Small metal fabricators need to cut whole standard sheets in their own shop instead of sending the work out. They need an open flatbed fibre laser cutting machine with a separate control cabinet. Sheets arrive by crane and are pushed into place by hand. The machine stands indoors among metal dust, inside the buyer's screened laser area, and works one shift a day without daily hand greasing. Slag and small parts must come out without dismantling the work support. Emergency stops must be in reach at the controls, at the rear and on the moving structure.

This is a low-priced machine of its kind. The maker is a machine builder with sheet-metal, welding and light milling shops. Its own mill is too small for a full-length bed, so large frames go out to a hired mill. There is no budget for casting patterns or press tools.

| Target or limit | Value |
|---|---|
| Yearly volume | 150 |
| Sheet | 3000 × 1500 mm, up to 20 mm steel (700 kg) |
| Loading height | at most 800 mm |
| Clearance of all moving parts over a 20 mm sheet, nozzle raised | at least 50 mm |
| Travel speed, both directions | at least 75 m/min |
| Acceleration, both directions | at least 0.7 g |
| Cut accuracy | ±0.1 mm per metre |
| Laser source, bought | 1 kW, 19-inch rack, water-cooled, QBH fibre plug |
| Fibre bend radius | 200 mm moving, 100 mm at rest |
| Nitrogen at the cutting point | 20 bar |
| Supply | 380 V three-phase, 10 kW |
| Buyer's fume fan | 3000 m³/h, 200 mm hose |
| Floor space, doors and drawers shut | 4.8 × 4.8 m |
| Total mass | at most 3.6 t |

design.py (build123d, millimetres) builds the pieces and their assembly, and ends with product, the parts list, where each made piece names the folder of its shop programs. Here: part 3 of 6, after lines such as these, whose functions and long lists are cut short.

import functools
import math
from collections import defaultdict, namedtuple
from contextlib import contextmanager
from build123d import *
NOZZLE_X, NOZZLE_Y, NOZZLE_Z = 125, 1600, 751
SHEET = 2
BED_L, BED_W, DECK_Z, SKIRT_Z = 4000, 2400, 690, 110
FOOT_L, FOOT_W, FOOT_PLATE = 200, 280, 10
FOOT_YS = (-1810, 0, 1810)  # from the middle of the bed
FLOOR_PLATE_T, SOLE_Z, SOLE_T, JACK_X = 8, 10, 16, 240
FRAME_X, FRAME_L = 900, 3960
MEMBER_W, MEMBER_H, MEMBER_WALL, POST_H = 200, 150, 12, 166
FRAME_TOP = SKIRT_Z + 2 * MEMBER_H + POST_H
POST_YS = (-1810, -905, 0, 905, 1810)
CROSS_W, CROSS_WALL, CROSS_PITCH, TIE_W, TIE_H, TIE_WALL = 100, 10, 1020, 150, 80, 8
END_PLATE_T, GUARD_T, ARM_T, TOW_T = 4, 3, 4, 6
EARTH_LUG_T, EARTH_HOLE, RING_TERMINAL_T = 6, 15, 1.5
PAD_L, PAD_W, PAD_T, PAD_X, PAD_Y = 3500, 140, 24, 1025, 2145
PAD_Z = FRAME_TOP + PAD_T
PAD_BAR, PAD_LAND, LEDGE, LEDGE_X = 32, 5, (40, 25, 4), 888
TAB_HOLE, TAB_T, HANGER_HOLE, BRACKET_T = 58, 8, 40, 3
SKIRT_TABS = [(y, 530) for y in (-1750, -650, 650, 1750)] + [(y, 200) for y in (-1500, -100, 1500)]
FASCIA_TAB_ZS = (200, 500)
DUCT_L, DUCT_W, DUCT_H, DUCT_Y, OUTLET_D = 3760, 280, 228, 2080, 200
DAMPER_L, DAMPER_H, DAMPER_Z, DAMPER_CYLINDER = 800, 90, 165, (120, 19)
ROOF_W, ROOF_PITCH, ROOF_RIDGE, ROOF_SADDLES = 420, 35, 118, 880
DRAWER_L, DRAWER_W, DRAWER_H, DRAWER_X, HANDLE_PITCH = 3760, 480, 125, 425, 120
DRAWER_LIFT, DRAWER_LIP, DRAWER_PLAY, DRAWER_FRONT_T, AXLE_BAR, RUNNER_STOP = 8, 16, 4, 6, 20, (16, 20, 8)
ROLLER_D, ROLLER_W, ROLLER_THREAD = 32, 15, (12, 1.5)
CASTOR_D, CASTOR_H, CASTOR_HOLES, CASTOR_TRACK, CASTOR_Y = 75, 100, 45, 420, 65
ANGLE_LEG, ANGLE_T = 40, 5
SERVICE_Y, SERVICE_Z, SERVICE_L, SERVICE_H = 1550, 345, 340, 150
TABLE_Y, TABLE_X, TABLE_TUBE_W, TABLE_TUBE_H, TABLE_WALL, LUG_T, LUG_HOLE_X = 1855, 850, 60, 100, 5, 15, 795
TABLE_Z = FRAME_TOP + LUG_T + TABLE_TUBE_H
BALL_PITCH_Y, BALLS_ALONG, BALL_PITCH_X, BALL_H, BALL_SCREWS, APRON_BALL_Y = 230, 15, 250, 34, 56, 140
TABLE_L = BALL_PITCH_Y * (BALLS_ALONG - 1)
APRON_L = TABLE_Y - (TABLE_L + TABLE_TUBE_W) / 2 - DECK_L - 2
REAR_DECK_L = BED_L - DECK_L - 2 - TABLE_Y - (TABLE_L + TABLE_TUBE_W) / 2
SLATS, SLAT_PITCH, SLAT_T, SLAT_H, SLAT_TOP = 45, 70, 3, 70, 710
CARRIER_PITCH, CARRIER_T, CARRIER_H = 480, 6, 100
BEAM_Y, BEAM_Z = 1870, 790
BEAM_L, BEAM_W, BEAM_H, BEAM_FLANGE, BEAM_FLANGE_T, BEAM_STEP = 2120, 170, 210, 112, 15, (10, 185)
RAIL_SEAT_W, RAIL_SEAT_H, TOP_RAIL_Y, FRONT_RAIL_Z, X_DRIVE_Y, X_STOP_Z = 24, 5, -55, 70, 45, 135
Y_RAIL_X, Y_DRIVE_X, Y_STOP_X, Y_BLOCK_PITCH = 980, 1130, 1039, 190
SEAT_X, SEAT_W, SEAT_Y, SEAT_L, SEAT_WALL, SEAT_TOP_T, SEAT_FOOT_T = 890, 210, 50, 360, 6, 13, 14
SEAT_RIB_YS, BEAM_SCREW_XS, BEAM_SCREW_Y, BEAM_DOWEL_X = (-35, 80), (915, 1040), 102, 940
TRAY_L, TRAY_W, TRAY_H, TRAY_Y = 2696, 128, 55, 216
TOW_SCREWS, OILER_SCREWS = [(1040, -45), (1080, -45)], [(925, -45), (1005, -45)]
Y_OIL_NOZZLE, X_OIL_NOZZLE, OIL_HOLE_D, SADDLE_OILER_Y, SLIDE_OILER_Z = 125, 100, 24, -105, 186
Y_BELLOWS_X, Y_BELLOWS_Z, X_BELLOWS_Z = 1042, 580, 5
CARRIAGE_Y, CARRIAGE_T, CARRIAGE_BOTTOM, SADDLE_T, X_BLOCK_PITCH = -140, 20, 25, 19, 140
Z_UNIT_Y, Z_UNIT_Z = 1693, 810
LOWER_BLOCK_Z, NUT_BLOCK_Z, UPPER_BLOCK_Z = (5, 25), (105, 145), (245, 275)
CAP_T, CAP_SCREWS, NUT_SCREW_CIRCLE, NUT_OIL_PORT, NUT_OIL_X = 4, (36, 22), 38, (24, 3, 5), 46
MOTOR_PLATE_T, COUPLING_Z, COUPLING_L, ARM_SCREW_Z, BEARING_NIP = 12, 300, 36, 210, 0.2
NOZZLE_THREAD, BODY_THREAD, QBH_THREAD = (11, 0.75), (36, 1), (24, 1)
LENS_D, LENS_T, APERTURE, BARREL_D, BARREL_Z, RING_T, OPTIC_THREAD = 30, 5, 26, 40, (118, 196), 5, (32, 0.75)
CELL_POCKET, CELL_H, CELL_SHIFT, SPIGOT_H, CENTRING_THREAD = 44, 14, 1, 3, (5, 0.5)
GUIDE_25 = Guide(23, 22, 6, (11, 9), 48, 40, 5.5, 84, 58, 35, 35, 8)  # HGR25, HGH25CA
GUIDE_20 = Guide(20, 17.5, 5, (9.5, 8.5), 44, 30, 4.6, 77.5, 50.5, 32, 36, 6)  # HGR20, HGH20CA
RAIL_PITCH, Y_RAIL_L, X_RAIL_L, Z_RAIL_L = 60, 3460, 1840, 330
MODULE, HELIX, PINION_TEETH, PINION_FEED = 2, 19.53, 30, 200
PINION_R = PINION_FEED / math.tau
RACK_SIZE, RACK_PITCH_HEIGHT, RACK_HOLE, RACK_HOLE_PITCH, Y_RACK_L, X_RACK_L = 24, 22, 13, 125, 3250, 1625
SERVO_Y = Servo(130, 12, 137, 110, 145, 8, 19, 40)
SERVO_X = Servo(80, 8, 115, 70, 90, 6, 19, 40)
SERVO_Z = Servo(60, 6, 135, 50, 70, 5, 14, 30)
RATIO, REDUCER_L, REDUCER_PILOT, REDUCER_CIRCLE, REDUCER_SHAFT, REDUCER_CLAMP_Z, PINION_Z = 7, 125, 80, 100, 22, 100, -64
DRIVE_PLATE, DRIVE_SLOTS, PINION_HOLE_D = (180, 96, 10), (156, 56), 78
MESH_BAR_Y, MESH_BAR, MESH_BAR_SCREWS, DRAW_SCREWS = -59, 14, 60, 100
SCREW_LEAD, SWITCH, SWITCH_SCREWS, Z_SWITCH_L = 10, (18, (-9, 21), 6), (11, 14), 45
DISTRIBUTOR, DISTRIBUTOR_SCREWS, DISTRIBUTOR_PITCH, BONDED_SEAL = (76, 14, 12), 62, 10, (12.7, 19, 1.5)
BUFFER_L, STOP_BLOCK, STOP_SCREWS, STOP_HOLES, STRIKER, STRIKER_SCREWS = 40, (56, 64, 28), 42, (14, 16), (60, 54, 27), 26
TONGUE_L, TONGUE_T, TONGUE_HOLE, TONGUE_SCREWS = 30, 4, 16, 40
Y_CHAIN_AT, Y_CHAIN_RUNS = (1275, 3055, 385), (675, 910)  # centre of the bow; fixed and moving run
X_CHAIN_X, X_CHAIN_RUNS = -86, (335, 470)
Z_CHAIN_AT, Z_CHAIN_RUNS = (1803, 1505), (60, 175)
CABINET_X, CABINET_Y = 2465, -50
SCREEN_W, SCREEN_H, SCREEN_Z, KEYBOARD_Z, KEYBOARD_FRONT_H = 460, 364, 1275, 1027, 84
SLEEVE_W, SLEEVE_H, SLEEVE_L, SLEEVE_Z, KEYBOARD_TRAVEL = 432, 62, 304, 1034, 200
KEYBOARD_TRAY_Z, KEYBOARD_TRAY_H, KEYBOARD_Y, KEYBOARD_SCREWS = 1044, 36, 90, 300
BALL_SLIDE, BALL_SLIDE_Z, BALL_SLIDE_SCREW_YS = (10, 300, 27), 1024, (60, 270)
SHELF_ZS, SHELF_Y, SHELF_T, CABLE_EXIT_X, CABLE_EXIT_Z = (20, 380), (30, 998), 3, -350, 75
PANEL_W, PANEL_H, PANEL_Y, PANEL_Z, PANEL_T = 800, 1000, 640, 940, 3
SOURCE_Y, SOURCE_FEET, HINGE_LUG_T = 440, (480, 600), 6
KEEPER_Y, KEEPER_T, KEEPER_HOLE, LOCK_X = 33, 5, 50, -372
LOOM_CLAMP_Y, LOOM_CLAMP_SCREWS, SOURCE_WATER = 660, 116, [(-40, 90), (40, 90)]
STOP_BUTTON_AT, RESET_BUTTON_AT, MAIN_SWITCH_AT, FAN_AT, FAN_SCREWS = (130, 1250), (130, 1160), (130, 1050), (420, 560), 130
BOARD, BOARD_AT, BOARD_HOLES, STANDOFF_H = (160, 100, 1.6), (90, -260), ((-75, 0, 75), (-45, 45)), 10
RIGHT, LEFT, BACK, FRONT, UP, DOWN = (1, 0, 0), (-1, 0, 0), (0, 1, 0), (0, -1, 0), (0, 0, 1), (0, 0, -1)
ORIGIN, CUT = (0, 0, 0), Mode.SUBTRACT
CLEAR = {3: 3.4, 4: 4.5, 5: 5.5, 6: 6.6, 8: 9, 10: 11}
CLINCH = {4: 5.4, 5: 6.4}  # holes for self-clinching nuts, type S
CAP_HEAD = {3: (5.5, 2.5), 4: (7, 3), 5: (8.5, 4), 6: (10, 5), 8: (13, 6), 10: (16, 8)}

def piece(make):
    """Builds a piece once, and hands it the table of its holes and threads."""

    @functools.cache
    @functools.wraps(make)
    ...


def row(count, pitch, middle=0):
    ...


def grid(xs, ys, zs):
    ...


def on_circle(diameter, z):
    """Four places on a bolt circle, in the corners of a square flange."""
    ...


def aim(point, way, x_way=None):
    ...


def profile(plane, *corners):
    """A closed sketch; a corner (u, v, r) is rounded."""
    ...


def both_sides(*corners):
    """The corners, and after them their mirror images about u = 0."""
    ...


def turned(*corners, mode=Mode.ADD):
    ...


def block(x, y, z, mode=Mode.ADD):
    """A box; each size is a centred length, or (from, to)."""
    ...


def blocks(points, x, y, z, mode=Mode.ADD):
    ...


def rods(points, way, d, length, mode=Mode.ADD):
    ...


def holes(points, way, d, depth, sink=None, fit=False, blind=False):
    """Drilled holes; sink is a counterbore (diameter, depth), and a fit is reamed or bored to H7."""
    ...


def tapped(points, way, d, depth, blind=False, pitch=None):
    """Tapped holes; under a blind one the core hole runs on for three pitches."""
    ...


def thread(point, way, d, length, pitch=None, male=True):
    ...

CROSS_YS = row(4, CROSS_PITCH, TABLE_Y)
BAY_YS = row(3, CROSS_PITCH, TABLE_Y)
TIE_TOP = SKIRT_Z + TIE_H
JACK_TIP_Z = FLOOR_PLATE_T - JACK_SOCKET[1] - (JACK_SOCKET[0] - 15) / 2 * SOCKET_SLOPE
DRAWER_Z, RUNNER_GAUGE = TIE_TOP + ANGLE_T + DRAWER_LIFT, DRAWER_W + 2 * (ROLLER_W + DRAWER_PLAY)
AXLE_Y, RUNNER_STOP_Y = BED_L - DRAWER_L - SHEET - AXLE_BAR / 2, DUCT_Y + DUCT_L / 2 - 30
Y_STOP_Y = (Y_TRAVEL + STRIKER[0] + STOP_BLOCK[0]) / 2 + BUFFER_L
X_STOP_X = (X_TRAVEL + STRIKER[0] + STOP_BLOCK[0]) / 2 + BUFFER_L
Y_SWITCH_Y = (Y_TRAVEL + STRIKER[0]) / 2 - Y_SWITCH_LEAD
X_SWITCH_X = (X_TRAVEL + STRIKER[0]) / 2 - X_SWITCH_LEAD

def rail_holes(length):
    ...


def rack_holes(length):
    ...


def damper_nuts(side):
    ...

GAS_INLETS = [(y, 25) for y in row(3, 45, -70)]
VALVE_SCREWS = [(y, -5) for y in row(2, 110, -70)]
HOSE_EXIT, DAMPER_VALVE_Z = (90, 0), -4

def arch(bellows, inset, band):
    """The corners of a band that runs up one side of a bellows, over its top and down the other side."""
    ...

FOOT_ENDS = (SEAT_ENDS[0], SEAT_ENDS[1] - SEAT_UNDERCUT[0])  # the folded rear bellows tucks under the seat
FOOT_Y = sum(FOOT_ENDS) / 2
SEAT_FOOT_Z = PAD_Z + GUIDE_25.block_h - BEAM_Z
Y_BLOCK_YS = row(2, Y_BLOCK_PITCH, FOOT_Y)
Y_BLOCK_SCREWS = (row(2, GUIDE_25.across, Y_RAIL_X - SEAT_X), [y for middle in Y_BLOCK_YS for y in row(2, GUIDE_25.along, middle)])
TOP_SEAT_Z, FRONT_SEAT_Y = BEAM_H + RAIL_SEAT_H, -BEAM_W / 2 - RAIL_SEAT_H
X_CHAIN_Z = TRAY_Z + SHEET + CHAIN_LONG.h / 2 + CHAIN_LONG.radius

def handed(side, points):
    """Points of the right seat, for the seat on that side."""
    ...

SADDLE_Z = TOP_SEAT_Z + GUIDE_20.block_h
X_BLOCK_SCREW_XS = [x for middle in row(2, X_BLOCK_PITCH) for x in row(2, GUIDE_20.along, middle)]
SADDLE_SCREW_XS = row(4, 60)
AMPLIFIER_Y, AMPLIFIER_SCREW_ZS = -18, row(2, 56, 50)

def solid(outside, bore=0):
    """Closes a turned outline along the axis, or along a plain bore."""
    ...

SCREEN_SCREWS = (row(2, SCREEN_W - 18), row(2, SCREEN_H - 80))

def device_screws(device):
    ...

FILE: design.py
@piece
def make_terminal_board():
    with BuildPart() as board:
        block(BOARD[0], BOARD[1], (0, BOARD[2]))
        holes(grid(*BOARD_HOLES, 0), UP, 3.2, BOARD[2])
    return board.part


# ---------------------------------------------------------------- Bought: fasteners

def hexagon(across, start, end, mode=Mode.ADD):
    with BuildSketch(Plane.XY.offset(start)) as sketch:
        RegularPolygon(across / 2, 6, major_radius=False)
    extrude(sketch.sketch, end - start, mode=mode)


def shank(d, length):
    return [(0, -length), (d / 2 - 0.5, -length), (d / 2, 0.5 - length), (d / 2, 0)]


@piece
def make_cap_screw(d, length):
    head, key = CAP_HEAD[d]
    with BuildPart() as screw:
        turned(*shank(d, length), (head / 2, 0), (head / 2, 0.9 * d), (0.45 * head, d), (0, d))
        hexagon(key, 0.45 * d, d, CUT)
    return screw.part


@piece
def make_button_screw(d, length):
    with BuildPart() as screw:
        turned(*shank(d, length), (0.95 * d, 0), (0.95 * d, 0.1 * d), (0.8 * d, 0.3 * d), (0.48 * d, 0.55 * d), (0, 0.55 * d))
        hexagon(0.6 * d, 0.2 * d, d, CUT)
    return screw.part


@piece
def make_set_screw(d, length):
    with BuildPart() as screw:
        turned(*shank(d, length), (0, 0))
        hexagon(d / 2, -d / 2, 0, CUT)
    return screw.part


@piece
def make_levelling_screw():
    with BuildPart() as screw:
        turned(*shank(16, 50), (0, 0))
        hexagon(24, 0, 10)
    return screw.part


@piece
def make_shoulder_screw():
    with BuildPart() as screw:
        turned(*solid([(2.5, -6), (3, -5.5), (3, 0), (4, 0), (4, 4), (6.5, 4), (6.5, 9)]))
        hexagon(4, 6, 9, CUT)
        thread(ORIGIN, DOWN, 6, 6)
    return screw.part


@piece
def make_nut(d, across, height, pitch=None):
    with BuildPart() as nut:
        hexagon(across, 0, height)
        tapped([ORIGIN], UP, d, height, pitch=pitch)
    return nut.part


@piece
def make_clinch_nut(d):
    with BuildPart() as nut:
        turned(*solid([(CLINCH[d] / 2 + 0.02, -1.4), (CLINCH[d] / 2 + 0.02, 0), (CLINCH[d] / 2 + 1.2, 0), (CLINCH[d] / 2 + 1.2, 2)]))
        tapped([(0, 0, 2)], DOWN, d, 3.4)
    return nut.part


@piece
def make_ring(bore, outside, height):
    with BuildPart() as ring:
        turned(*solid([(outside / 2, 0), (outside / 2, height)], bore))
    return ring.part


@piece
def make_dowel(d, length):
    with BuildPart() as pin:
        turned(*solid([(0.4 * d, 0), (d / 2, d / 10), (d / 2, length - d / 10), (0.4 * d, length)]))
    return pin.part


@piece
def make_o_ring(bore, cord):
    with BuildPart() as ring:
        Torus((bore + cord) / 2, cord / 2)
    return ring.part


@piece
def make_standoff():
    with BuildPart() as standoff:
        hexagon(5.5, 0, STANDOFF_H)
        rods([ORIGIN], DOWN, 3, 5)
        thread(ORIGIN, DOWN, 3, 5)
        tapped([(0, 0, STANDOFF_H)], DOWN, 3, 8)
    return standoff.part


@piece
def make_stud_buffer(d, length, stud):
    with BuildPart() as buffer:
        turned((0, -2 * stud), (stud / 2, -2 * stud), (stud / 2, 0), (d / 2, 0), (d / 2, length, 1), (0, length))
        thread(ORIGIN, DOWN, stud, 2 * stud)
    return buffer.part


@piece
def make_grommet(hole, wall):
    r = hole / 2
    with BuildPart() as grommet:
        turned((r - 3, -2, 1), (r + 2, -2), (r + 2, 0), (r, 0), (r, wall), (r + 2, wall), (r + 2, wall + 2), (r - 3, wall + 2, 1))
    return grommet.part


@piece
def make_edge_guard(w, h, r, wall):
    with BuildPart() as guard:
        for z, grow, height, mode in ((-2, 2, 2, Mode.ADD), (0, 0, wall, Mode.ADD), (wall, 2, 2, Mode.ADD), (-2, -3, wall + 4, CUT)):
            with BuildSketch(Plane.XY.offset(z)):
                RectangleRounded(w + 2 * grow, h + 2 * grow, r + grow)
            extrude(amount=height, mode=mode)
    return guard.part


@piece
def make_loom_clamp():
    middle = CABLE_EXIT_Z - SHELF_ZS[0]
    with BuildPart() as clamp:
        block(LOOM_CLAMP_SCREWS + 18, 30, (0, 4))
        block(92, 30, (0, middle + 38))
        block(70, 30, (middle - 17, middle + 26), CUT)
        holes(grid(row(2, LOOM_CLAMP_SCREWS), 0, 0), UP, CLEAR[5], 4)
    return clamp.part


@piece
def make_lock_case():
    with BuildPart() as case:
        turned(*solid([(8, -KEEPER_Y - KEEPER_T + 0.1), (8, 0), (10, 0), (9, 3)], 10.1))
        thread(ORIGIN, DOWN, 16, KEEPER_Y + KEEPER_T - 0.1, 1)
    return case.part


@piece
def make_lock_spindle():
    grip = KEEPER_Y + KEEPER_T
    with BuildPart() as spindle:
        turned(*solid([(5, -grip), (5, 3.05), (7, 3.05), (7, 4.5)]))
        block(6, 6, (-grip - 3.5, -grip))
        block(2, 8, (-3, 4.5), CUT)  # keyhole
        tapped([(0, 0, -grip - 3.5)], UP, 4, 10)
    return spindle.part


@piece
def make_lock_cam():
    """Its edges are ramps that draw the door onto its buffer."""
    with BuildPart() as cam:
        extrude(profile(Plane.YZ.offset(-7), *both_sides((7, -4), (7, -1.5), (4, 0))), 42, dir=RIGHT)
        block(6.1, 6.1, (-4, 0), CUT)
    return cam.part


# ---------------------------------------------------------------- Bought: guides and drives

def rail_section(guide, play=0):
    half, neck, h = guide.rail_w / 2 + play, guide.rail_w / 3 + play, guide.rail_h
    return profile(Plane.YZ, *both_sides((half, 0), (half, 0.3 * h), (neck, 0.45 * h), (neck, 0.6 * h), (half, 0.75 * h), (half, 0.9 * h), (half - 1.5, h + play)))


@piece
def make_rail(guide, length):
    with BuildPart() as rail:
        extrude(rail_section(guide), length / 2, both=True)
        holes(grid(rail_holes(length), 0, guide.rail_h), DOWN, CLEAR[guide.screw], guide.rail_h, sink=guide.sink)
    return rail.part


@piece
def make_guide_block(guide):
    with BuildPart() as runner:
        block(guide.body_l, guide.block_w, (guide.gap, guide.block_h))
        block(guide.block_l, guide.block_w - 2, (guide.gap, guide.block_h - 1))  # return caps and wipers
        extrude(rail_section(guide, 0.05), guide.block_l, both=True, mode=CUT)
        rods([(guide.block_l / 2, 0, guide.block_h - 6)], RIGHT, 6, 5)  # oil nipple
        tapped(grid(row(2, guide.along), row(2, guide.across), guide.block_h), DOWN, guide.screw, guide.tap_depth)
    return runner.part


FLANK = math.tan(math.radians(20)) / math.cos(math.radians(HELIX))
SKEW = RACK_SIZE * math.tan(math.radians(HELIX))
TOOTH = PINION_FEED / PINION_TEETH


@piece
def make_rack(length):
    """Along x, its pitch line on y = 0 and its teeth toward +y; a gap lies at the origin."""
    tip, root = TOOTH / 4 + MODULE * FLANK, TOOTH / 4 - 1.25 * MODULE * FLANK
    gaps = row(2 * round(length / 2 / TOOTH) + 7, -TOOTH)
    teeth = [p for x in gaps for p in ((x + tip, MODULE), (x + root, -1.25 * MODULE), (x - root, -1.25 * MODULE), (x - tip, MODULE))]
    with BuildPart() as rack:
        comb = profile(Plane.XY, (teeth[-1][0], -RACK_PITCH_HEIGHT), (teeth[0][0], -RACK_PITCH_HEIGHT), *teeth)
        extrude(comb, math.hypot(SKEW, RACK_SIZE), dir=(SKEW, 0, RACK_SIZE), clean=False)
        blocks(grid(row(2, length + 100), 0, 0), 100, 100, 100, CUT)
        holes(grid(rack_holes(length), -RACK_HOLE, RACK_SIZE), DOWN, 7, RACK_SIZE, sink=(11, 7))
    return rack.part


@piece
def make_pinion():
    """Its teeth start on z = 0, where one of them points to -y."""
    base, backlash = PINION_R / math.hypot(1, FLANK), 0.15

    def half_angle(r):
        roll = math.sqrt(max((r / base) ** 2 - 1, 0))
        return (TOOTH / 2 - backlash) / (2 * PINION_R) + FLANK - math.atan(FLANK) - roll + math.atan(roll)

    radii = [PINION_R + MODULE * k for k in (-1.25, -0.7, 0.1, 1)]
    tooth = [(r, -half_angle(r)) for r in radii] + [(r, half_angle(r)) for r in reversed(radii)]
    with BuildPart() as pinion:
        sections = []
        for share in (0, 1 / 3, 2 / 3, 1):
            turns = [(i * TOOTH + share * SKEW) / PINION_R for i in range(PINION_TEETH)]
            sections.append(profile(Plane.XY.offset(share * RACK_SIZE), *((r * math.sin(t + a), -r * math.cos(t + a)) for t in turns for r, a in tooth)))
        loft(sections, ruled=True, clean=False)
        rods([(0, 0, RACK_SIZE)], UP, 45, 28)
        holes([ORIGIN], UP, REDUCER_SHAFT, RACK_SIZE + 28, sink=(32, 15))
        block((0, REDUCER_SHAFT / 2 + 2.8), 6, (15, RACK_SIZE + 28), CUT)  # keyway DIN 6885
    return pinion.part


def key_section():
    with BuildSketch(Plane.YZ.offset(REDUCER_SHAFT / 2 - 3.5)) as sketch:
        with Locations((0, -30)):
            SlotOverall(28, 6, rotation=90)
    return sketch.sketch


@piece
def make_key():
    with BuildPart() as key:
        extrude(key_section(), 6)
    return key.part


def octagon(z, size, corner):
    a, b = size / 2, size / 2 - corner
    return profile(Plane.XY.offset(z), *both_sides((b, -a), (a, -b), (a, b), (b, a)))


@piece
def make_reducer_case(servo):
    """Its output flange lies on z = 0, and the adapter on top suits the servo."""
    with BuildPart() as case:
        extrude(octagon(0, 90, 6), 22)
        turned(*solid([(REDUCER_PILOT / 2 - 0.5, -9), (REDUCER_PILOT / 2 - 0.02, -8.5), (REDUCER_PILOT / 2 - 0.02, 0), (44, 0), (44, 85)]))
        extrude(octagon(85, max(servo.flange, 90), 8), REDUCER_L - 85)
        turned(*solid([(17.55, -9), (17.55, 29.9), (37, 29.9), (37, 55.1), (14, 55.1), (14, 69.9), (18.05, 69.9), (18.05, 112.1), (12, 112.1),
                       (12, REDUCER_L - 5), (servo.pilot / 2, REDUCER_L - 5), (servo.pilot / 2, REDUCER_L)]), mode=CUT)
        rods([(0, 0, REDUCER_CLAMP_Z)], BACK, 10, 70, CUT)
        tapped(on_circle(REDUCER_CIRCLE, 0), UP, 6, 15)
        tapped(on_circle(servo.circle, REDUCER_L), DOWN, servo.screw, 18)
    return case.part


@piece
def make_reducer_output():
    """Planet carrier and output shaft."""
    with BuildPart() as carrier:
        turned(*solid([(REDUCER_SHAFT / 2 - 1, -48), (REDUCER_SHAFT / 2, -47), (REDUCER_SHAFT / 2, -12), (17.5, -12), (17.5, 30), (36, 30), (36, 55)]))
        rods([(0, 0, 36)], UP, 13, 20, CUT)
        extrude(key_section(), 6, mode=CUT)
        tapped([(0, 0, -48)], UP, 8, 19)
    return carrier.part


@piece
def make_reducer_input():
    """Sun wheel and the hub for the motor's shaft."""
    with BuildPart() as sun:
        turned(*solid([(6, 38), (6, 70), (18, 70), (18, 112)]))
        holes([(0, 0, 112)], DOWN, SERVO_Y.shaft, 29)
        tapped([(0, 18, REDUCER_CLAMP_Z)], FRONT, 6, 9.5)
    return sun.part


def servo_sockets(servo):
    """The mouths of the power and the encoder plug."""
    return grid(0, servo.flange / 2 + 28, (servo.length - 50, servo.length - 14))


@piece
def make_servo_case(servo):
    """Its flange lies on z = 0, and the shaft points down."""
    stator_end, r, rotor = servo.length - 28, servo.shaft / 2 + 0.05, servo.flange / 4 + 0.5
    with BuildPart() as case:
        extrude(octagon(0, servo.flange, servo.flange / 20), servo.flange_t)
        extrude(octagon(0, servo.flange, 0.31 * servo.flange), stator_end)
        rods([ORIGIN], DOWN, servo.pilot - 0.04, 3)
        turned((0, stator_end), (0.42 * servo.flange, stator_end), (0.42 * servo.flange, servo.length, 4), (0, servo.length))  # encoder
        rods(servo_sockets(servo), FRONT, 18, 28 + servo.flange / 8)
        turned(*solid([(r, -3), (r, 19.9), (rotor, 19.9), (rotor, stator_end - 14.9), (r, stator_end - 14.9), (r, stator_end + 11)]), mode=CUT)
        holes(on_circle(servo.circle, 0), UP, CLEAR[servo.screw], servo.flange_t)
    return case.part


@piece
def make_servo_rotor(servo):
    stator_end, r, rotor = servo.length - 28, servo.shaft / 2, servo.flange / 4
    with BuildPart() as shaft:
        turned(*solid([(r - 0.5, -servo.shaft_l), (r, 0.5 - servo.shaft_l), (r, 20), (rotor, 20), (rotor, stator_end - 15), (r, stator_end - 15), (r, stator_end + 10)]))
        block(servo.shaft, (r - 1, r), (-servo.shaft_l, -14), CUT)
    return shaft.part


LOWER_BEARING_Z, UPPER_BEARING_Z = LOWER_BLOCK_Z[1] - 10, UPPER_BLOCK_Z[1] + BEARING_NIP - 16
COUPLING_SCREW_ZS = (8, 28)


@piece
def make_ball_screw():
    top = COUPLING_Z + 16
    with BuildPart() as screw:
        turned(*solid([(4.5, LOWER_BEARING_Z - 3), (5.005, LOWER_BEARING_Z - 2.5), (5.005, LOWER_BEARING_Z + 8), (8, LOWER_BEARING_Z + 8), (8, UPPER_BEARING_Z),
                       (6, UPPER_BEARING_Z), (6, UPPER_BLOCK_Z[1] + 16), (5, UPPER_BLOCK_Z[1] + 16), (5, top - 0.5), (4.5, top)]))
        block(10, (-5, -4), (COUPLING_Z, top), CUT)
        thread((0, 0, UPPER_BLOCK_Z[1] + 16), DOWN, 12, 17, 1)
    return screw.part


@piece
def make_ball_nut():
    with BuildPart() as nut:
        turned(*solid([(13.98, -42), (13.98, 0), (24, 0), (24, 10)], 16.1))
        block(60, 40, 100, Mode.INTERSECT)
        rods([NUT_OIL_PORT], LEFT, 6, 3)
        holes(on_circle(NUT_SCREW_CIRCLE, 0), UP, CLEAR[5], 10)
    return nut.part


@piece
def make_bearing_nut():
    with BuildPart() as nut:
        rods([ORIGIN], UP, 17, 5)
        extrude(octagon(5, 19, 2), 9)
        tapped([ORIGIN], UP, 12, 14, pitch=1)
    return nut.part


@piece
def make_coupling():
    with BuildPart() as coupling:
        turned((5, 0), (15, 0), (15, 15), (12, 15), (12, 21), (15, 21), (15, COUPLING_L), (SERVO_Z.shaft / 2, COUPLING_L), (SERVO_Z.shaft / 2, 18), (5, 18))
        tapped(grid(0, -15, COUPLING_SCREW_ZS), BACK, 5, 11)
    return coupling.part


@piece
def make_proximity_switch(d, length):
    """Its sensing face lies on z = 0."""
    with BuildPart() as switch:
        turned(*solid([(d / 2, 0), (d / 2, length), (d / 2 - 1, length), (d / 2 - 2, length + 6)]))
        thread(ORIGIN, UP, d, length, 1)
    return switch.part


@piece
def make_flat_switch():
    """It senses upward, over the origin; the lead leaves toward +y."""
    width, length, height = SWITCH
    with BuildPart() as switch:
        block(width, length, (0, height))
        holes(grid(row(2, SWITCH_SCREWS[0]), SWITCH_SCREWS[1], height), DOWN, CLEAR[3], height, sink=(6, 3))
    return switch.part


@piece
def make_roller_stud():
    d, pitch = ROLLER_THREAD
    with BuildPart() as stud:
        turned(*shank(d, 25), (10, 0), (10, 0.9), (7, 0.9), (7, ROLLER_W - 0.9), (10, ROLLER_W - 0.9), (10, ROLLER_W), (0, ROLLER_W))
        hexagon(6, ROLLER_W - 5, ROLLER_W, CUT)
        thread(ORIGIN, DOWN, d, 25, pitch)
    return stud.part


@piece
def make_roller_ring():
    with BuildPart() as ring:
        turned(*solid([(ROLLER_D / 2, 1, 0.6), (ROLLER_D / 2, ROLLER_W - 1, 0.6)], 14.1))
    return ring.part


@piece
def make_castor_fork():
    """Its plate's top lies on z = 0, and the axle along x."""
    axle = CASTOR_D / 2 - CASTOR_H
    with BuildPart() as fork:
        extrude(profile(Plane.YZ, *both_sides((12, axle - 12, 8), (28, 0))), 15, both=True)
        block(25.4, 60, (-CASTOR_H, 0), CUT)
        block(60, 60, (-2.5, 0))
        rods([(-15, 0, axle)], RIGHT, 8, 30)
        holes(grid(row(2, CASTOR_HOLES), row(2, CASTOR_HOLES), 0), DOWN, CLEAR[6], 2.5)
    return fork.part


@piece
def make_castor_wheel():
    hub = (-12.5, 0, CASTOR_D / 2 - CASTOR_H)
    with BuildPart() as wheel:
        rods([hub], RIGHT, CASTOR_D, 25)
        fillet(wheel.edges().filter_by(GeomType.CIRCLE), 3)
        rods([hub], RIGHT, 8.1, 25, CUT)
    return wheel.part


@piece
def make_slide_channel():
    """The fixed member of a ball slide, along y, its back on x = 0. The groove ends the travel."""
    t, length, height = BALL_SLIDE
    with BuildPart() as member:
        block((0, t - 1), (0, length), height)
        block((4.5, t - 2), (0, length), height - 5, CUT)
        block((4.5, t), (0, length), height - 11, CUT)
        blocks(grid(0, length - 10, row(2, 14)), (2.5, 4.5), (-10 - KEYBOARD_TRAVEL, 0), 4, CUT)
        tapped(grid(0, BALL_SLIDE_SCREW_YS, 0), RIGHT, 4, 4.5)
    return member.part

@piece
def make_slide_runner():
    t, length, height = BALL_SLIDE
    with BuildPart() as member:
        block((4.55, t - 2.05), (0, length), height - 5.1)
        block((4.55, t), (0, length), height - 12)
        blocks(grid(0, length - 10, row(2, 14)), (3, 4.55), (-10, 0), 3)
        tapped(grid(t, BALL_SLIDE_SCREW_YS, 0), LEFT, 4, t - 4.55)
    return member.part


# ---------------------------------------------------------------- Bought: bellows, chains and fittings

@piece
def make_bellows(bellows, length, folds):
    """Along y from 0, with a stiff fold at each end."""
    cloth, end = 1.5, 2
    with BuildPart() as cover:
        ys = row(2 * folds + 1, (length - 2 * end) / (2 * folds), length / 2)
        loft([profile(Plane.XZ.offset(-y), *arch(bellows, 0 if i % 2 else bellows.pleat - 2 * cloth, cloth)) for i, y in enumerate(ys)], ruled=True, clean=False)
        for y in (end, length):
            extrude(profile(Plane.XZ.offset(-y), *arch(bellows, 0, bellows.pleat)), end, clean=False)
    return cover.part


@piece
def make_chain(chain, runs, tongues):
    """A closed cable chain. Its bow is centred on the origin and bulges toward -x; the fixed run lies below, the moving run above.
    Each ends in a tongue on its outer (1) or inner (-1) wall."""
    wall, r, half = 1.5, chain.radius, chain.h / 2

    def band(inset):
        with BuildSketch(Plane.XZ) as sketch:
            Circle(r + half - inset)
            Circle(r - half + inset, mode=CUT)
            Rectangle(2 * r, 4 * r, align=(Align.MIN, Align.CENTER), mode=CUT)
            for side, run in zip((-1, 1), runs):
                with Locations((0, side * r)):
                    Rectangle(run, chain.h - 2 * inset, align=(Align.MIN, Align.CENTER))
        return sketch.sketch

    bow_links = round(math.pi * r / chain.link)
    seams = [Rot(0, 180 * (i + 0.5) / bow_links, 0) * Pos(0, 0, -r) for i in range(bow_links)]
    seams += [Pos(chain.link * (i + 0.5), 0, side * r) for side, run in zip((-1, 1), runs) for i in range(round(run / chain.link - 0.2))]
    with BuildPart() as seam:
        block(1.5, chain.w + 2, chain.h + 2)
        block(1.5, chain.w - 1.2, chain.h - 1.2, CUT)
    with BuildPart() as links:
        extrude(band(0), chain.w / 2, both=True)
        extrude(band(wall), chain.w / 2 - wall, both=True, mode=CUT)
        with Locations(*seams):
            add(seam.part, mode=CUT)
        for side, run, tongue in zip((-1, 1), runs, tongues):
            face, inward = side * (r + tongue * half), -side * tongue
            block((run - 6, run + TONGUE_L), chain.w - 6, (face, face + inward * TONGUE_T))
            holes(grid(run + TONGUE_HOLE, row(2, TONGUE_SCREWS), face), (0, 0, inward), CLEAR[4], TONGUE_T)
    return links.part


@piece
def make_ball_support():
    with BuildPart() as unit:
        extrude(profile(Plane.XY, (BALL_SCREWS / 2 + 13, 0, 7), (0, 27, 21), (-BALL_SCREWS / 2 - 13, 0, 7), (0, -27, 21)), 2)
        turned((0, 0), (20, 0), (19, 20, 8), (11, BALL_H - 8), (0, BALL_H - 8))
        with Locations((0, 0, BALL_H - 12.7)):
            Sphere(12.7)
        holes(grid(row(2, BALL_SCREWS), 0, 0), UP, CLEAR[5], 2)
    return unit.part


@piece
def make_damper():
    """Lies on the duct with z = 0: a louvre and the cylinder that shuts it."""
    with BuildPart() as damper:
        block(DAMPER_L + 40, DAMPER_H + 10, (0, 4))
        block(DAMPER_L, DAMPER_H + 10, (0, 12))
        blocks(grid(row(19, 40), 0, 0), 19, DAMPER_H - 12, 30, CUT)  # a zone's two pass 3000 m3/h at 15 m/s
        rods([(-DAMPER_CYLINDER[0] / 2, 0, DAMPER_CYLINDER[1])], RIGHT, 18, DAMPER_CYLINDER[0])
        holes(grid(row(2, DAMPER_L + 20), 0, 0), UP, CLEAR[4], 4)
    return damper.part


@piece
def make_handle():
    half = HANDLE_PITCH / 2
    with BuildPart() as handle:
        extrude(profile(Plane.XY, *both_sides((half - 9, 28, 8), (half - 9, 0), (half + 9, 0), (half + 9, 40, 16))), 10, both=True)
        tapped(grid(row(2, HANDLE_PITCH), 0, 0), BACK, 6, 12)
    return handle.part


@piece
def make_gas_valves():
    """Three gas valves with check valves, the oxygen regulator, and three damper valves fed from the air inlet, on one manifold."""
    with BuildPart() as unit:
        block((-40, 0), (-135, -5), (-15, 45))
        rods([(-40, y, z) for y, z in GAS_INLETS], LEFT, 32, 45)
        rods([(-40, y, DAMPER_VALVE_Z) for y, _ in GAS_INLETS], LEFT, 18, 30)
        tapped([(0, y, z) for y, z in GAS_INLETS], LEFT, 12, 14, pitch=1)
        tapped([(0, y, z) for y, z in VALVE_SCREWS], LEFT, 4, 10)
    return unit.part


@piece
def make_hose_fitting(d, length, pitch=None):
    with BuildPart() as fitting:
        hexagon(d + 5, 0, 6)
        turned(*solid([(d / 2, -length), (d / 2, 0), (d / 2 + 2, 0), (d / 2 + 2, 15), (d / 2 + 1, 15), (d / 2 + 1, 18)]))
        rods([(0, 0, -length)], UP, d / 2, length + 18, CUT)
        thread(ORIGIN, DOWN, d, length, pitch)
    return fitting.part


@piece
def make_oiler():
    pitch = OILER_SCREWS[1][0] - OILER_SCREWS[0][0]
    with BuildPart() as oiler:
        block(pitch + 20, (0, 4), 30)
        extrude(profile(Plane.XY.offset(-25), *both_sides((30, 0), (30, 75, 12))), 110)  # tank
        block(64, (4, 78), (85, 130))  # pump and timer
        rods([(0, 50, 130)], UP, 28, 10)
        holes(grid(row(2, pitch), 0, 0), BACK, CLEAR[6], 4)
    return oiler.part


def distributor_outlets():
    return grid(row(5, DISTRIBUTOR_PITCH), DISTRIBUTOR[1] / 2 + 5, DISTRIBUTOR[2] - 4)


@piece
def make_oil_distributor():
    """The main line passes through its ends."""
    length, width, height = DISTRIBUTOR
    with BuildPart() as distributor:
        block(length, width, (0, height))
        rods(distributor_outlets(), FRONT, 7, 6)
        holes(grid(row(2, DISTRIBUTOR_SCREWS), 0, 0), UP, CLEAR[4], height)
    return distributor.part


@piece
def make_oil_nozzle():
    """Its spout ends 2 over the rack's teeth."""
    with BuildPart() as nozzle:
        hexagon(9, 0, 6)
        turned(*solid([(2, -28), (2, -8), (3, -8), (3, 0), (3.5, 0), (3.5, 14)]))
        rods([(0, 0, -28)], UP, 1.5, 42, CUT)
        thread(ORIGIN, DOWN, 6, 8)
    return nozzle.part


# ---------------------------------------------------------------- Bought: optics

@piece
def make_lens():
    with BuildPart() as lens:
        with BuildSketch(Plane.XZ):
            with BuildLine():
                Polyline((12, 0), (LENS_D / 2, 0), (LENS_D / 2, LENS_T), (0, LENS_T), (0, -1.4))
                TangentArc((0, -1.4), (12, 0), tangent=(1, 0))
            make_face()
        revolve(axis=Axis.Z)
    return lens.part


@piece
def make_centring_screw():
    """Its flat tip lies on z = 0."""
    d, pitch = CENTRING_THREAD
    with BuildPart() as screw:
        turned(*solid([(d / 2 - 0.5, 0), (d / 2, 0.5), (d / 2, 21), (6, 21), (6, 27), (5, 28)]))
        hexagon(2.5, 25, 28, CUT)
        thread(ORIGIN, UP, d, 21, pitch)
    return screw.part


@piece
def make_plunger_body():
    with BuildPart() as body:
        turned((1.4, 1.5), (2.5, 1.5), (3, 2), (3, 16.5), (0, 16.5), (0, 10), (1.4, 10))
        hexagon(3, 14, 16.5, CUT)
        thread((0, 0, 1.5), UP, 6, 15)
    return body.part


@piece
def make_plunger_pin():
    """Its tip lies on z = 0, pressed in by half of its stroke."""
    with BuildPart() as pin:
        rods([ORIGIN], UP, 2.76, 8)
    return pin.part


@piece
def make_ceramic_ring():
    with BuildPart() as ring:
        turned(*solid([(12.25, 0), (12.25, 7), (14, 7), (14, 12)], 8))
        tapped([ORIGIN], UP, NOZZLE_THREAD[0], 8, pitch=NOZZLE_THREAD[1])
    return ring.part


@piece
def make_qbh_socket():
    """The socket, with the source's plug locked in it."""
    with BuildPart() as socket:
        turned(*solid([(12, -9), (12, 0), (18, 0), (18, 14), (15, 27), (11, 27), (11, 75), (14, 75), (14, 110), (6, 135)]))
        rods([(0, 0, -9)], UP, 14, 10, CUT)
        thread(ORIGIN, DOWN, QBH_THREAD[0], 9, QBH_THREAD[1])
    return socket.part


@piece
def make_gap_amplifier():
    pitch = AMPLIFIER_SCREW_ZS[1] - AMPLIFIER_SCREW_ZS[0]
    with BuildPart() as amplifier:
        block((0, 2), 22, pitch + 10)
        block((0, 16), 22, pitch - 12)
        rods([(11, 7, -pitch / 2 - 2)], UP, 7, pitch + 4)  # sockets for nozzle and controller
        holes(grid(0, 0, row(2, pitch)), RIGHT, CLEAR[3], 2)
    return amplifier.part


# ---------------------------------------------------------------- Bought: electrics

@piece
def make_device(device):
    """Switchgear on the mounting plate (y = 0), with a row of terminals along its upper and lower front edge."""
    with BuildPart() as unit:
        block(device.w, (-device.depth, 0), device.h)
        block(min(device.w, 40), (-3, 0), device.h + 30)
        blocks(grid(0, -device.depth, row(2, device.h)), device.w, 24, 28, CUT)
        rods(grid(row(device.poles, (device.w - 4) / device.poles), 12 - device.depth, row(2, device.h - 14)), BACK, 5, 5, CUT)
        holes(device_screws(device), FRONT, CLEAR[4], 3)
    return unit.part


@piece
def make_laser_source():
    with BuildPart() as source:
        block(445, 720, (0, 222))
        block(483, (-363, -360), (0, 222))  # front plate, rack 19 inch, 5 units
        blocks(grid(row(2, 420), -363, 111), 10, (-30, 0), 140)
        blocks(grid(row(2, 420), -363, 111), 10, (-20, 0), 120, CUT)
        blocks(grid(0, row(2, SOURCE_FEET[1]), 0), SOURCE_FEET[0] + 24, 40, (0, 4))
        holes(grid(row(2, SOURCE_FEET[0]), row(2, SOURCE_FEET[1]), 0), UP, CLEAR[5], 4)
    return source.part


@piece
def make_monitor():
    with BuildPart() as monitor:
        block(SCREEN_W, (-8, 0), SCREEN_H)
        block(SCREEN_W - 40, (0, 45), SCREEN_H - 40)
        block(SCREEN_W - 36, (-8, -2), SCREEN_H - 36, CUT)
        tapped(grid(SCREEN_SCREWS[0], 0, SCREEN_SCREWS[1]), FRONT, 4, 7)
    return monitor.part


@piece
def make_monitor_glass():
    with BuildPart() as glass:
        block(SCREEN_W - 39, (-4, -2), SCREEN_H - 39)
    return glass.part


@piece
def make_keyboard():
    with BuildPart() as keyboard:
        block(360, 140, (0, 14))
        blocks(grid(row(14, 19, -40), row(5, 21), 14), 16, 17, (0, 5))
        block((105, 170), 70, (13, 14), CUT)  # touch pad
        tapped(grid(row(2, KEYBOARD_SCREWS), 0, 0), UP, 4, 8)
    return keyboard.part


@piece
def make_stop_button():
    with BuildPart() as button:
        turned((0, -50), (10, -50), (10, -14), (11, -14), (11, 0), (15, 0), (15, 10), (10, 10), (10, 18), (20, 18), (20, 30, 8), (0, 30))
        thread(ORIGIN, DOWN, 22, 14, 1)
    return button.part


@piece
def make_reset_button():
    with BuildPart() as button:
        turned(*solid([(10, -50), (10, -14), (11, -14), (11, 0), (15, 0), (15, 10), (11, 10), (11, 12)]))
        thread(ORIGIN, DOWN, 22, 14, 1)
    return button.part


@piece
def make_main_switch():
    with BuildPart() as switch:
        turned(*solid([(10, -60), (10, -14), (11, -14), (11, 0), (26, 0), (26, 16)]))
        extrude(octagon(0, 64, 4), 6)
        block(12, 50, (16, 34))
        thread(ORIGIN, DOWN, 22, 14, 1)
    return switch.part


@piece
def make_mains_gland():
    with BuildPart() as gland:
        turned((10, -12), (16, -12), (16, 0), (17, 0), (17, 28, 6), (10, 28))
        hexagon(36, 0, 6)
        rods([ORIGIN], UP, 20, 6, CUT)
        thread(ORIGIN, DOWN, 32, 12, 1.5)
    return gland.part


@piece
def make_filter_fan():
    with BuildPart() as fan:
        extrude(octagon(0, 150, 4), 4)
        extrude(octagon(-40, 119, 10), 52)
        rods([(0, 0, -40)], UP, 112, 48, CUT)
        blocks(grid(row(9, 11), 0, 10), 6, 84, 10, CUT)
        rods([(0, 0, -36)], UP, 44, 46)
        holes(grid(row(2, FAN_SCREWS), row(2, FAN_SCREWS), 0), UP, CLEAR[4], 4)
    return fan.part


# ---------------------------------------------------------------- Where each copy goes, in the order of assembly

places, bodies, joins, steps, where = defaultdict(list), defaultdict(list), [], [[]], {}

BED = Pos(0, BED_L / 2, 0)
GANTRY = Pos(0, BEAM_Y, BEAM_Z)
CARRIAGE = Pos(NOZZLE_X, BEAM_Y, BEAM_Z)
Z_UNIT = Pos(NOZZLE_X, Z_UNIT_Y, Z_UNIT_Z)
HEAD = Pos(NOZZLE_X, NOZZLE_Y, NOZZLE_Z)
CABINET = Pos(CABINET_X, CABINET_Y, 0)
PANEL = CABINET * Pos(0, PANEL_Y, PANEL_Z)
SERVICE = Pos(BED_W / 2, SERVICE_Y, SERVICE_Z)
ALONG_Y, ABOUT = Rot(0, 0, 90), Rot(0, 0, 180)
SIDES = {1: Rot(0, 0, 0), -1: ABOUT}
DRAWERS = {"left drawer": -DRAWER_X, "right drawer": DRAWER_X}
PADS = {side: Pos(side * PAD_X, PAD_Y, PAD_Z) * Rot(0, 0, -90 * side) for side in SIDES}
Y_CHAIN = Pos(Y_CHAIN_AT) * Rot(0, 0, -90)
X_CHAIN = GANTRY * Pos(X_CHAIN_X, TRAY_Y, X_CHAIN_Z)
Z_CHAIN = aim((NOZZLE_X, *Z_CHAIN_AT), FRONT, DOWN)


def spot(frame, point=ORIGIN):
    return [round(v, 3) for v in (frame * Pos(point)).position]


def heading(frame, way):
    return [round(v, 4) for v in ((frame * Pos(way)).position - frame.position).normalized()]


def step(names, way, travel):
    move = {"path": [list(leg) for leg in way]} if isinstance(way[0], tuple) else {"from": list(way), "travel": travel}
    steps[-1].append({"put": list(names), **(move if steps[-1] else {})})


def copy_of(name, body, place):
    places[name].append(place)
    copy = f"{name}-{len(places[name])}"
    bodies[body].append(copy)
    where[copy] = place
    return copy


def put(name, body, at, way=UP, travel=150):
    """Puts copies of a piece in one step; way is where they come from, or the legs of a path."""
    names = [copy_of(name, body, place) for place in (at if isinstance(at, list) else [at])]
    step(names, way, travel)
    return names


def put_unit(parts, at, way=UP, travel=150):
    """Puts the parts (name, body) of one bought unit."""
    names = [copy_of(name, body, at) for name, body in parts]
    step(names, way, travel)
    return names


def screws(name, body, frames, points, way=UP, reach=None, beyond=()):
    """Screws whose heads bear at the points of each frame. They come from way, in that frame, over reach; beyond are further legs of their path."""
    lots = defaultdict(list)
    for frame in frames if isinstance(frames, list) else [frames]:
        frame = where.get(frame) if isinstance(frame, str) else frame
        lots[tuple(heading(frame, way))] += [frame * aim(point, way) for point in points]
    length = name.rpartition("x")[2]
    reach = reach or (int(length) + 4 if length.isdigit() else 24)
    return [copy for out, lot in lots.items() for copy in put(name, body, lot, [tuple(reach * v for v in out), *beyond] if beyond else out, reach)]


def join(kind, copies, *hosts):
    """Joins each copy to the nearest copy of each list of hosts."""
    for host in hosts:
        for copy in copies:
            nearest = min(host, key=lambda other: (where[other].position - where[copy].position).length)
            joins.append([nearest, copy, kind] if kind == "weld" else [copy, nearest, kind])
    return copies


@contextmanager
def aside(group, way=UP, travel=300):
    steps.append([])
    yield
    built = steps.pop()
    steps[-1].append({"group": group, "steps": built})
    step([f"@{group}"], way, travel)


def put_with_nuts(name, body, at, nuts, way=UP, travel=150, size=4):
    """Presses clinch nuts into a sheet, and puts it; nuts are (points, the way that face of the sheet looks)."""
    with aside(f"{name.lower()} {len(places[name]) + 1} with its nuts", way, travel):
        sheet = put(name, body, at)
        for points, out in nuts:
            join("press", screws(f"Clinch nut M{size}", body, at, points, out, 6), sheet)  # the sheet flows into their knurl and undercut
    return sheet


earth_points = {}


def earth_point(name, body, at, host):
    """A lug that is masked when its weldment is coated."""
    earth_points[name] = body, at
    join("weld", put("Earth lug", body, at, heading(at, BACK), 40), host)
    screws("Ring terminal", body, at, [(0, EARTH_HOLE, 0)])
    screws("Button screw M6x8", body, at, [(0, EARTH_HOLE, RING_TERMINAL_T)])


def chain_screws(chain, frame, runs, tongues, owners):
    for side, run, tongue, body in zip((-1, 1), runs, tongues, owners):
        inward = -side * tongue
        face = side * (chain.radius + tongue * chain.h / 2) + inward * TONGUE_T
        screws("Button screw M4x8", body, frame, grid(run + TONGUE_HOLE, row(2, TONGUE_SCREWS), face), (0, 0, inward), 240)


def limit_stops(body, face, reach, switch_reach=None):
    """Buffers and switches to both sides of the face's origin, along its x."""
    (length, _, height), (y, z), out = STOP_BLOCK, STOP_HOLES, heading(face, UP)
    stops = put("Stop block", body, [face * turn * Pos(reach, 0, 0) for turn in SIDES.values()], out, 60)
    screws("Cap screw M8x30", body, stops, grid(0, row(2, STOP_SCREWS), height - 8))
    screws("Buffer", body, stops, grid(-length / 2, (-y, y), z), LEFT)
    if switch_reach:
        switches = put("Limit switch", body, [face * Pos(end * switch_reach, 0, 0) for end in SIDES], out, 60)
        screws("Cap screw M3x8", body, switches, grid(row(2, SWITCH_SCREWS[0]), SWITCH_SCREWS[1], SWITCH[2] - 3))


def fit_button(name, body, at, beyond=()):
    put(name, body, at, heading(at, UP), 80)
    screws("Ring nut", body, at, [(0, 0, -SHEET)], DOWN, 80, beyond)


def fit_distributor(body, at):
    screws("Cap screw M4x20", body, put("Oil distributor", body, at, heading(at, UP), 40), grid(row(2, DISTRIBUTOR_SCREWS), 0, DISTRIBUTOR[2]))


def weld_bed():
    """All seams are MAG welds. The frame is stress-relieved at 600 C before its rail pads are machined."""
    middle = FRAME_X + MEMBER_W / 2
    lower = put("Side member", "bed", [BED * Pos(side * middle, 0, SKIRT_Z + MEMBER_H / 2) * ALONG_Y for side in SIDES])
    ties = join("weld", put("Tie member", "bed", [BED * Pos(0, y, SKIRT_Z + TIE_H / 2) for y in POST_YS]), lower[:1], lower[1:])
    posts = put("Post", "bed", [BED * aim((side * middle, y, SKIRT_Z + MEMBER_H + POST_H / 2), BACK, UP) for side in SIDES for y in POST_YS])
    upper = put("Side member", "bed", [BED * Pos(side * middle, 0, FRAME_TOP - MEMBER_H / 2) * ALONG_Y for side in SIDES])
    join("weld", posts, lower, upper)
    earth_point("bed", "bed", BED * Pos(FRAME_X + MEMBER_W, 0, SERVICE_Z + 7) * Rot(0, 0, -90), posts)
    cross = join("weld", put("Cross member", "bed", [Pos(0, y, FRAME_TOP - MEMBER_H / 2) for y in CROSS_YS], UP, 200), upper[:1], upper[1:])
    pads = join("weld", put("Rail pad", "bed", list(PADS.values())), upper)
    join("weld", put("Mirrored rail pad", "bed", list(PADS.values())), upper, pads)
    for end in (-1, 1):
        plates = [BED * Pos(side * Y_BELLOWS_X, end * (FRAME_L + END_PLATE_T) / 2, Y_BELLOWS_Z) * turn for side, turn in SIDES.items()]
        join("weld", put("End plate", "bed", plates, (0, end, 0)), lower, upper)

    feet = [BED * turn * Pos(FRAME_X, y, SOLE_Z + SOLE_T) for turn in SIDES.values() for y in FOOT_YS]
    webs = put("Foot web", "bed", [foot * Pos(x, 0, 0) for foot in feet for x in row(2, MEMBER_W - 60, MEMBER_W / 2)], DOWN)
    cheeks = put("Foot cheek", "bed", [foot * Pos(0, y, 0) for foot in feet for y in row(2, FOOT_L - FOOT_PLATE)], DOWN)
    join("weld", webs + cheeks, lower, put("Foot sole", "bed", [foot * Pos(0, 0, -SOLE_T) for foot in feet], DOWN))

    tabs = [BED * turn * Pos(FRAME_X + MEMBER_W, y, z) for turn in SIDES.values() for y, z in SKIRT_TABS]
    tabs += [BED * turn * Pos(FRAME_X, y, z) * ABOUT for turn in SIDES.values() for y in row(2, BED_L - 2 * (SHEET + HANGER_HOLE)) for z in FASCIA_TAB_ZS]
    join("weld", put("Skirt tab", "bed", tabs, UP, 100), lower + upper)
    runners = [Pos(x, DUCT_Y, TIE_TOP) * turn * Pos(RUNNER_GAUGE / 2 + ANGLE_T, 0, 0) * ALONG_Y for x in DRAWERS.values() for turn in SIDES.values()]
    runners = join("weld", put("Drawer runner", "bed", runners, BACK, DUCT_L), *([tie] for tie in ties))
    stops = [Pos(x, RUNNER_STOP_Y, TIE_TOP + ANGLE_T) for middle in DRAWERS.values() for x in row(2, RUNNER_GAUGE - RUNNER_STOP[0], middle)]
    join("weld", put("Runner stop", "bed", stops), runners)
    duct_at = Pos(0, DUCT_Y, TIE_TOP + SHEET)
    with aside("fume duct", BACK, DUCT_L + 100):
        floor = put("Duct floor", "bed", duct_at)
        zones, nuts = [], [(damper_nuts(side), (-side, 0, 0)) for side in SIDES]
        for y in BAY_YS:
            zones += join("weld", put_with_nuts("Fume duct", "bed", duct_at * Pos(0, y - DUCT_Y, 0), nuts, UP, 300), floor, *([zone] for zone in zones[-1:]))
        duct = join("weld", put("Duct tail", "bed", duct_at * Pos(0, CROSS_YS[-1] - DUCT_Y, 0), UP, 300), floor, zones)
        join("weld", put("Duct cap", "bed", duct_at * Pos(0, CROSS_YS[0] - DUCT_Y - SHEET, DUCT_H / 2), FRONT), zones)
        outlet = join("weld", put("Duct outlet", "bed", duct_at * Pos(0, DUCT_L / 2, DUCT_H / 2), BACK), duct)
        join("weld", put("Duct collar", "bed", duct_at * Pos(0, DUCT_L / 2 + SHEET, DUCT_H / 2), BACK), outlet)
    join("weld", ties, floor)
    join("weld", put("Hopper plate", "bed", [Pos(side * FRAME_X, y, FRAME_TOP - 66) * turn for side, turn in SIDES.items() for y in BAY_YS], UP, 400), upper)
    join("weld", put("Spark shield", "bed", [Pos(x, y, FRAME_TOP) for y in CROSS_YS for x in row(3, CARRIER_PITCH)]), cross)
    join("weld", put("Bellows ledge", "bed", [BED * turn * Pos(LEDGE_X, 0, FRAME_TOP) * Rot(0, 0, -90) for turn in SIDES.values()]), upper)

    put("Lock nut M16", "bed", [foot * Pos(JACK_X, 0, 0) for foot in feet], UP, 80)
    jacks = put("Levelling screw", "bed", [foot * Pos(JACK_X, 0, JACK_TIP_Z + 50 - SOLE_Z - SOLE_T) for foot in feet], UP, 80)
    join("rests", jacks, put("Floor plate", "bed", [foot * Pos(0, 0, -SOLE_Z - SOLE_T) for foot in feet], DOWN, 20))
    for side in SIDES:
        dampers = put("Zone damper", "bed", [aim((side * DUCT_W / 2, y, TIE_TOP + SHEET + DAMPER_Z), (side, 0, 0), BACK) for y in BAY_YS], UP, 400)
        screws("Button screw M4x8", "bed", dampers, grid(row(2, DAMPER_L + 20), 0, 4))
    for n, zone in enumerate(zones, 1):
        top = where[zone] * Pos(0, 0, DUCT_H)
        with aside(f"duct roof {n}"):
            roof = put("Duct roof", "bed", top)
            saddles = join("weld", put("Roof saddle", "bed", [top * Pos(0, y, 0) for y in row(2, ROOF_SADDLES)], DOWN), roof)
        join("rests", saddles, [zone])


def lay_rail(name, guide, length, body, frames, way, screw):
    rails = put(name, body, frames, way, 60)
    screws(screw, body, rails, grid(rail_holes(length), 0, guide.rail_h - guide.sink[1]))


def lay_rack(name, length, body, frames):
    screws("Cap screw M6x30", body, put(name, body, frames), grid(rack_holes(length), -RACK_HOLE, RACK_SIZE - 7))


def fit_y_guides():
    pads = PADS.values()
    lay_rail("Y rail", GUIDE_25, Y_RAIL_L, "bed", [pad * Pos(0, Y_RAIL_X - PAD_X, 0) for pad in pads], UP, "Cap screw M6x25")
    lay_rack("Y rack", Y_RACK_L, "bed", [pad * Pos(0, Y_DRIVE_X - PINION_R - PAD_X, 0) for pad in pads])
    for y in reversed(Y_BLOCK_YS):
        run_on = BEAM_Y + y - PAD_Y + Y_RAIL_L / 2 + GUIDE_25.block_l
        put("Y guide block", "gantry", [Pos(side * Y_RAIL_X, BEAM_Y + y, PAD_Z) * Rot(0, 0, math.copysign(90, FOOT_Y - y)) for side in SIDES], [(0, -run_on, 0), (0, 0, 150)])
    for side, pad in PADS.items():
        limit_stops("bed", pad * Pos(0, Y_STOP_X - PAD_X, PAD_LAND), Y_STOP_Y, Y_SWITCH_Y if side > 0 else None)


def fit_table():
    table, low = Pos(0, TABLE_Y, TABLE_Z), -TABLE_TUBE_H / 2
    with aside("slat frame"):
        sides = put("Table side", "bed", [table * Pos(side * TABLE_X, 0, low) * ALONG_Y for side in SIDES])
        ends = join("weld", put("Table end", "bed", [table * Pos(0, y, low) for y in row(2, TABLE_L)]), sides[:1], sides[1:])
        carriers = join("weld", put("Slat carrier", "bed", [Pos(x, TABLE_Y, FRAME_TOP) for x in row(4, CARRIER_PITCH)]), ends[:1], ends[1:])
        lugs = join("weld", put("Table lug", "bed", [Pos(side * LUG_HOLE_X, y, FRAME_TOP) * turn for side, turn in SIDES.items() for y in CROSS_YS], DOWN), sides)
        join("weld", put("Table apron", "bed", table * Pos(0, -(TABLE_L + TABLE_TUBE_W + APRON_L) / 2, 0)), ends)
        join("weld", put("Rear deck", "bed", table * Pos(0, (TABLE_L + TABLE_TUBE_W + REAR_DECK_L) / 2, 0)), ends)
    screws("Cap screw M10x25", "bed", lugs, [(0, 0, LUG_T)])
    join("rests", put("Slat", "bed", [Pos(0, y, SLAT_TOP - SLAT_H) for y in row(SLATS, SLAT_PITCH, TABLE_Y)]), carriers[:1], carriers[-1:])
    balls = [table * Pos(side * TABLE_X, y, 0) * ALONG_Y for side in SIDES for y in row(BALLS_ALONG, BALL_PITCH_Y)]
    balls += [table * Pos(x, y, 0) for y in row(2, TABLE_L) for x in row(6, BALL_PITCH_X)] + [Pos(x, APRON_BALL_Y, TABLE_Z) for x in row(5, BALL_PITCH_X)]
    screws("Button screw M5x8", "bed", put("Ball support", "bed", balls, UP, 40), grid(row(2, BALL_SCREWS), 0, 2))


def fit_striker(body, at):
    screws("Cap screw M8x30", body, put("Striker", body, at, heading(at, UP), 40), grid(0, row(2, STRIKER_SCREWS), STRIKER[2] - 9))


def fit_seats():
    """Foot and top are drilled and milled after the seat is welded and stress-relieved."""
    for (side, turn), hand, plate in zip(SIDES.items(), ("Right", "Left"), ("Seat", "Left seat")):
        seat, floor = GANTRY * Pos(side * SEAT_X, 0, 0), SEAT_FOOT_Z + SEAT_FOOT_T
        with aside(f"{hand.lower()} end seat"):
            foot = put(f"{plate} foot", "gantry", seat * Pos(0, 0, floor - SEAT_FOOT_T / 2))
            wall = join("weld", put(f"{hand} seat wall", "gantry", seat * Pos(0, SEAT_Y, -SEAT_TOP_T) * turn), foot)
            join("weld", put("Seat rib", "gantry", [seat * Pos(0, y, -SEAT_TOP_T) * turn for y in SEAT_RIB_YS]), foot, wall)
            join("weld", put("Seat end", "gantry", seat * Pos(0, FOOT_ENDS[1] - SEAT_WALL / 2, -SEAT_TOP_T) * turn), foot, wall)
            top = join("weld", put(f"{plate} top", "gantry", seat * Pos(0, 0, -SEAT_TOP_T / 2)), wall)
            if side > 0:
                earth_point("gantry", "gantry", GANTRY * aim((Y_DRIVE_X + 20, FOOT_ENDS[1] - 24, floor), RIGHT, BACK), foot)
            join("press", put("Dowel 8x20", "gantry", GANTRY * Pos(side * BEAM_DOWEL_X, BEAM_SCREW_Y, -10), UP, 30), top)
            screws("Oil nozzle", "gantry", GANTRY, [(side * (Y_DRIVE_X - PINION_R), Y_OIL_NOZZLE, floor)], UP, 32, [(side * 30, 0, 0), (0, 0, 150)])
            fit_striker("gantry", GANTRY * aim((side * Y_STOP_X, SEAT_Y, SEAT_FOOT_Z), DOWN, BACK))
        screws("Cap screw M6x20", "gantry", seat, handed(side, grid(*Y_BLOCK_SCREWS, floor)))


def fit_beam():
    put("Beam", "gantry", GANTRY)
    screws("Cap screw M10x25", "gantry", GANTRY, grid([side * x for side in SIDES for x in BEAM_SCREW_XS], row(2, 2 * BEAM_SCREW_Y), BEAM_FLANGE_T))
    for at, way in ((GANTRY * Pos(0, TOP_RAIL_Y, TOP_SEAT_Z), UP), (GANTRY * aim((0, FRONT_SEAT_Y, FRONT_RAIL_Z), FRONT, RIGHT), FRONT)):
        lay_rail("X rail", GUIDE_20, X_RAIL_L, "gantry", at, way, "Cap screw M5x20")
        put("X guide block", "carriage", [at * Pos(NOZZLE_X, 0, 0) * turn * Pos(-X_BLOCK_PITCH / 2, 0, 0) for turn in SIDES.values()], RIGHT, 1200)
    lay_rack("X rack", X_RACK_L, "gantry", GANTRY * Pos(0, X_DRIVE_Y - PINION_R, BEAM_H))
    limit_stops("gantry", GANTRY * aim((0, -BEAM_W / 2, X_STOP_Z), FRONT, RIGHT), X_STOP_X, X_SWITCH_X)


def fit_drive(name, size, servo, body, rack, along, motor_turn=0):
    """Servo, reducer and pinion on their slotted plate, at a place along a rack."""
    at = where[rack] * Pos(along, PINION_R, -PINION_Z)
    rolled, motor = at * Rot(0, 0, -math.degrees(along / PINION_R)), at * Pos(0, 0, REDUCER_L)
    pinion, rotor = f"{name} pinion", f"{name} rotor"
    screws("Cap screw M5x25", body, put("Mesh bar", body, at * Pos(0, MESH_BAR_Y, -DRIVE_PLATE[2]), UP, 400), grid(row(2, MESH_BAR_SCREWS), 0, MESH_BAR))
    with aside(f"{name} drive", [tuple(4.5 * v for v in heading(at, BACK)), (0, 0, 450)]):
        step([copy_of(f"{size} reducer", body, at), copy_of(f"{size} reducer output", pinion, rolled), copy_of(f"{size} reducer input", rotor, at)], UP, 0)
        put("Drive plate", body, at, DOWN, 70)
        screws("Cap screw M6x16", body, at, on_circle(REDUCER_CIRCLE, 6.5 - DRIVE_PLATE[2]), DOWN)
        put("Key", pinion, rolled, heading(rolled, RIGHT), 100)
        put("Pinion", pinion, rolled * Pos(0, 0, PINION_Z), DOWN, 50)
        put("Pinion washer", pinion, at * Pos(0, 0, PINION_Z + 15), DOWN, 30)
        screws("Cap screw M8x20", pinion, at, [(0, 0, PINION_Z + 11)], DOWN)
        step([copy_of(f"{size} servo", body, motor * Rot(0, 0, motor_turn)), copy_of(f"{size} servo rotor", rotor, motor)], UP, 60)
        screws("Cap screw M8x25" if servo.screw == 8 else "Cap screw M6x20", body, motor, on_circle(servo.circle, servo.flange_t))
        put("Set screw M6x8", rotor, at * aim((0, servo.shaft / 2 + 7, REDUCER_CLAMP_Z), BACK), heading(at, BACK), 70)
    slots = row(2, DRIVE_SLOTS[0]), row(2, DRIVE_SLOTS[1])
    screws("Washer M8", body, at, grid(*slots, 0))
    screws("Cap screw M8x25", body, at, grid(*slots, 1.6))
    screws("Cap screw M5x30", body, at, grid(row(2, DRAW_SCREWS), MESH_BAR_Y - MESH_BAR / 2, -DRIVE_PLATE[2] / 2), FRONT, 260)


def fit_carriage():
    saddle = put("Carriage saddle", "carriage", CARRIAGE * Pos(0, 0, SADDLE_Z))
    screws("Cap screw M5x16", "carriage", saddle, grid(X_BLOCK_SCREW_XS, row(2, GUIDE_20.across, TOP_RAIL_Y), 11))
    with aside("carriage plate", FRONT, 100):
        plate = put("Carriage plate", "carriage", CARRIAGE * Pos(0, CARRIAGE_Y, 0))
        fit_striker("carriage", CARRIAGE * aim((0, CARRIAGE_Y + CARRIAGE_T, X_STOP_Z), BACK, RIGHT))
    screws("Cap screw M5x16", "carriage", plate, grid(X_BLOCK_SCREW_XS, CARRIAGE_T - 11, row(2, GUIDE_20.across, FRONT_RAIL_Z)), FRONT)
    fit_drive("X", "X", SERVO_X, "carriage", "X rack-1", NOZZLE_X, motor_turn=90)
    screws("Cap screw M8x35", "carriage", saddle, grid(SADDLE_SCREW_XS, CARRIAGE_Y + CARRIAGE_T / 2, SADDLE_T))
    screws("Oil nozzle", "carriage", saddle, [(X_OIL_NOZZLE, X_DRIVE_Y - PINION_R, SADDLE_T)], UP, 32)
    fit_distributor("carriage", CARRIAGE * Pos(0, SADDLE_OILER_Y, SADDLE_Z + SADDLE_T))
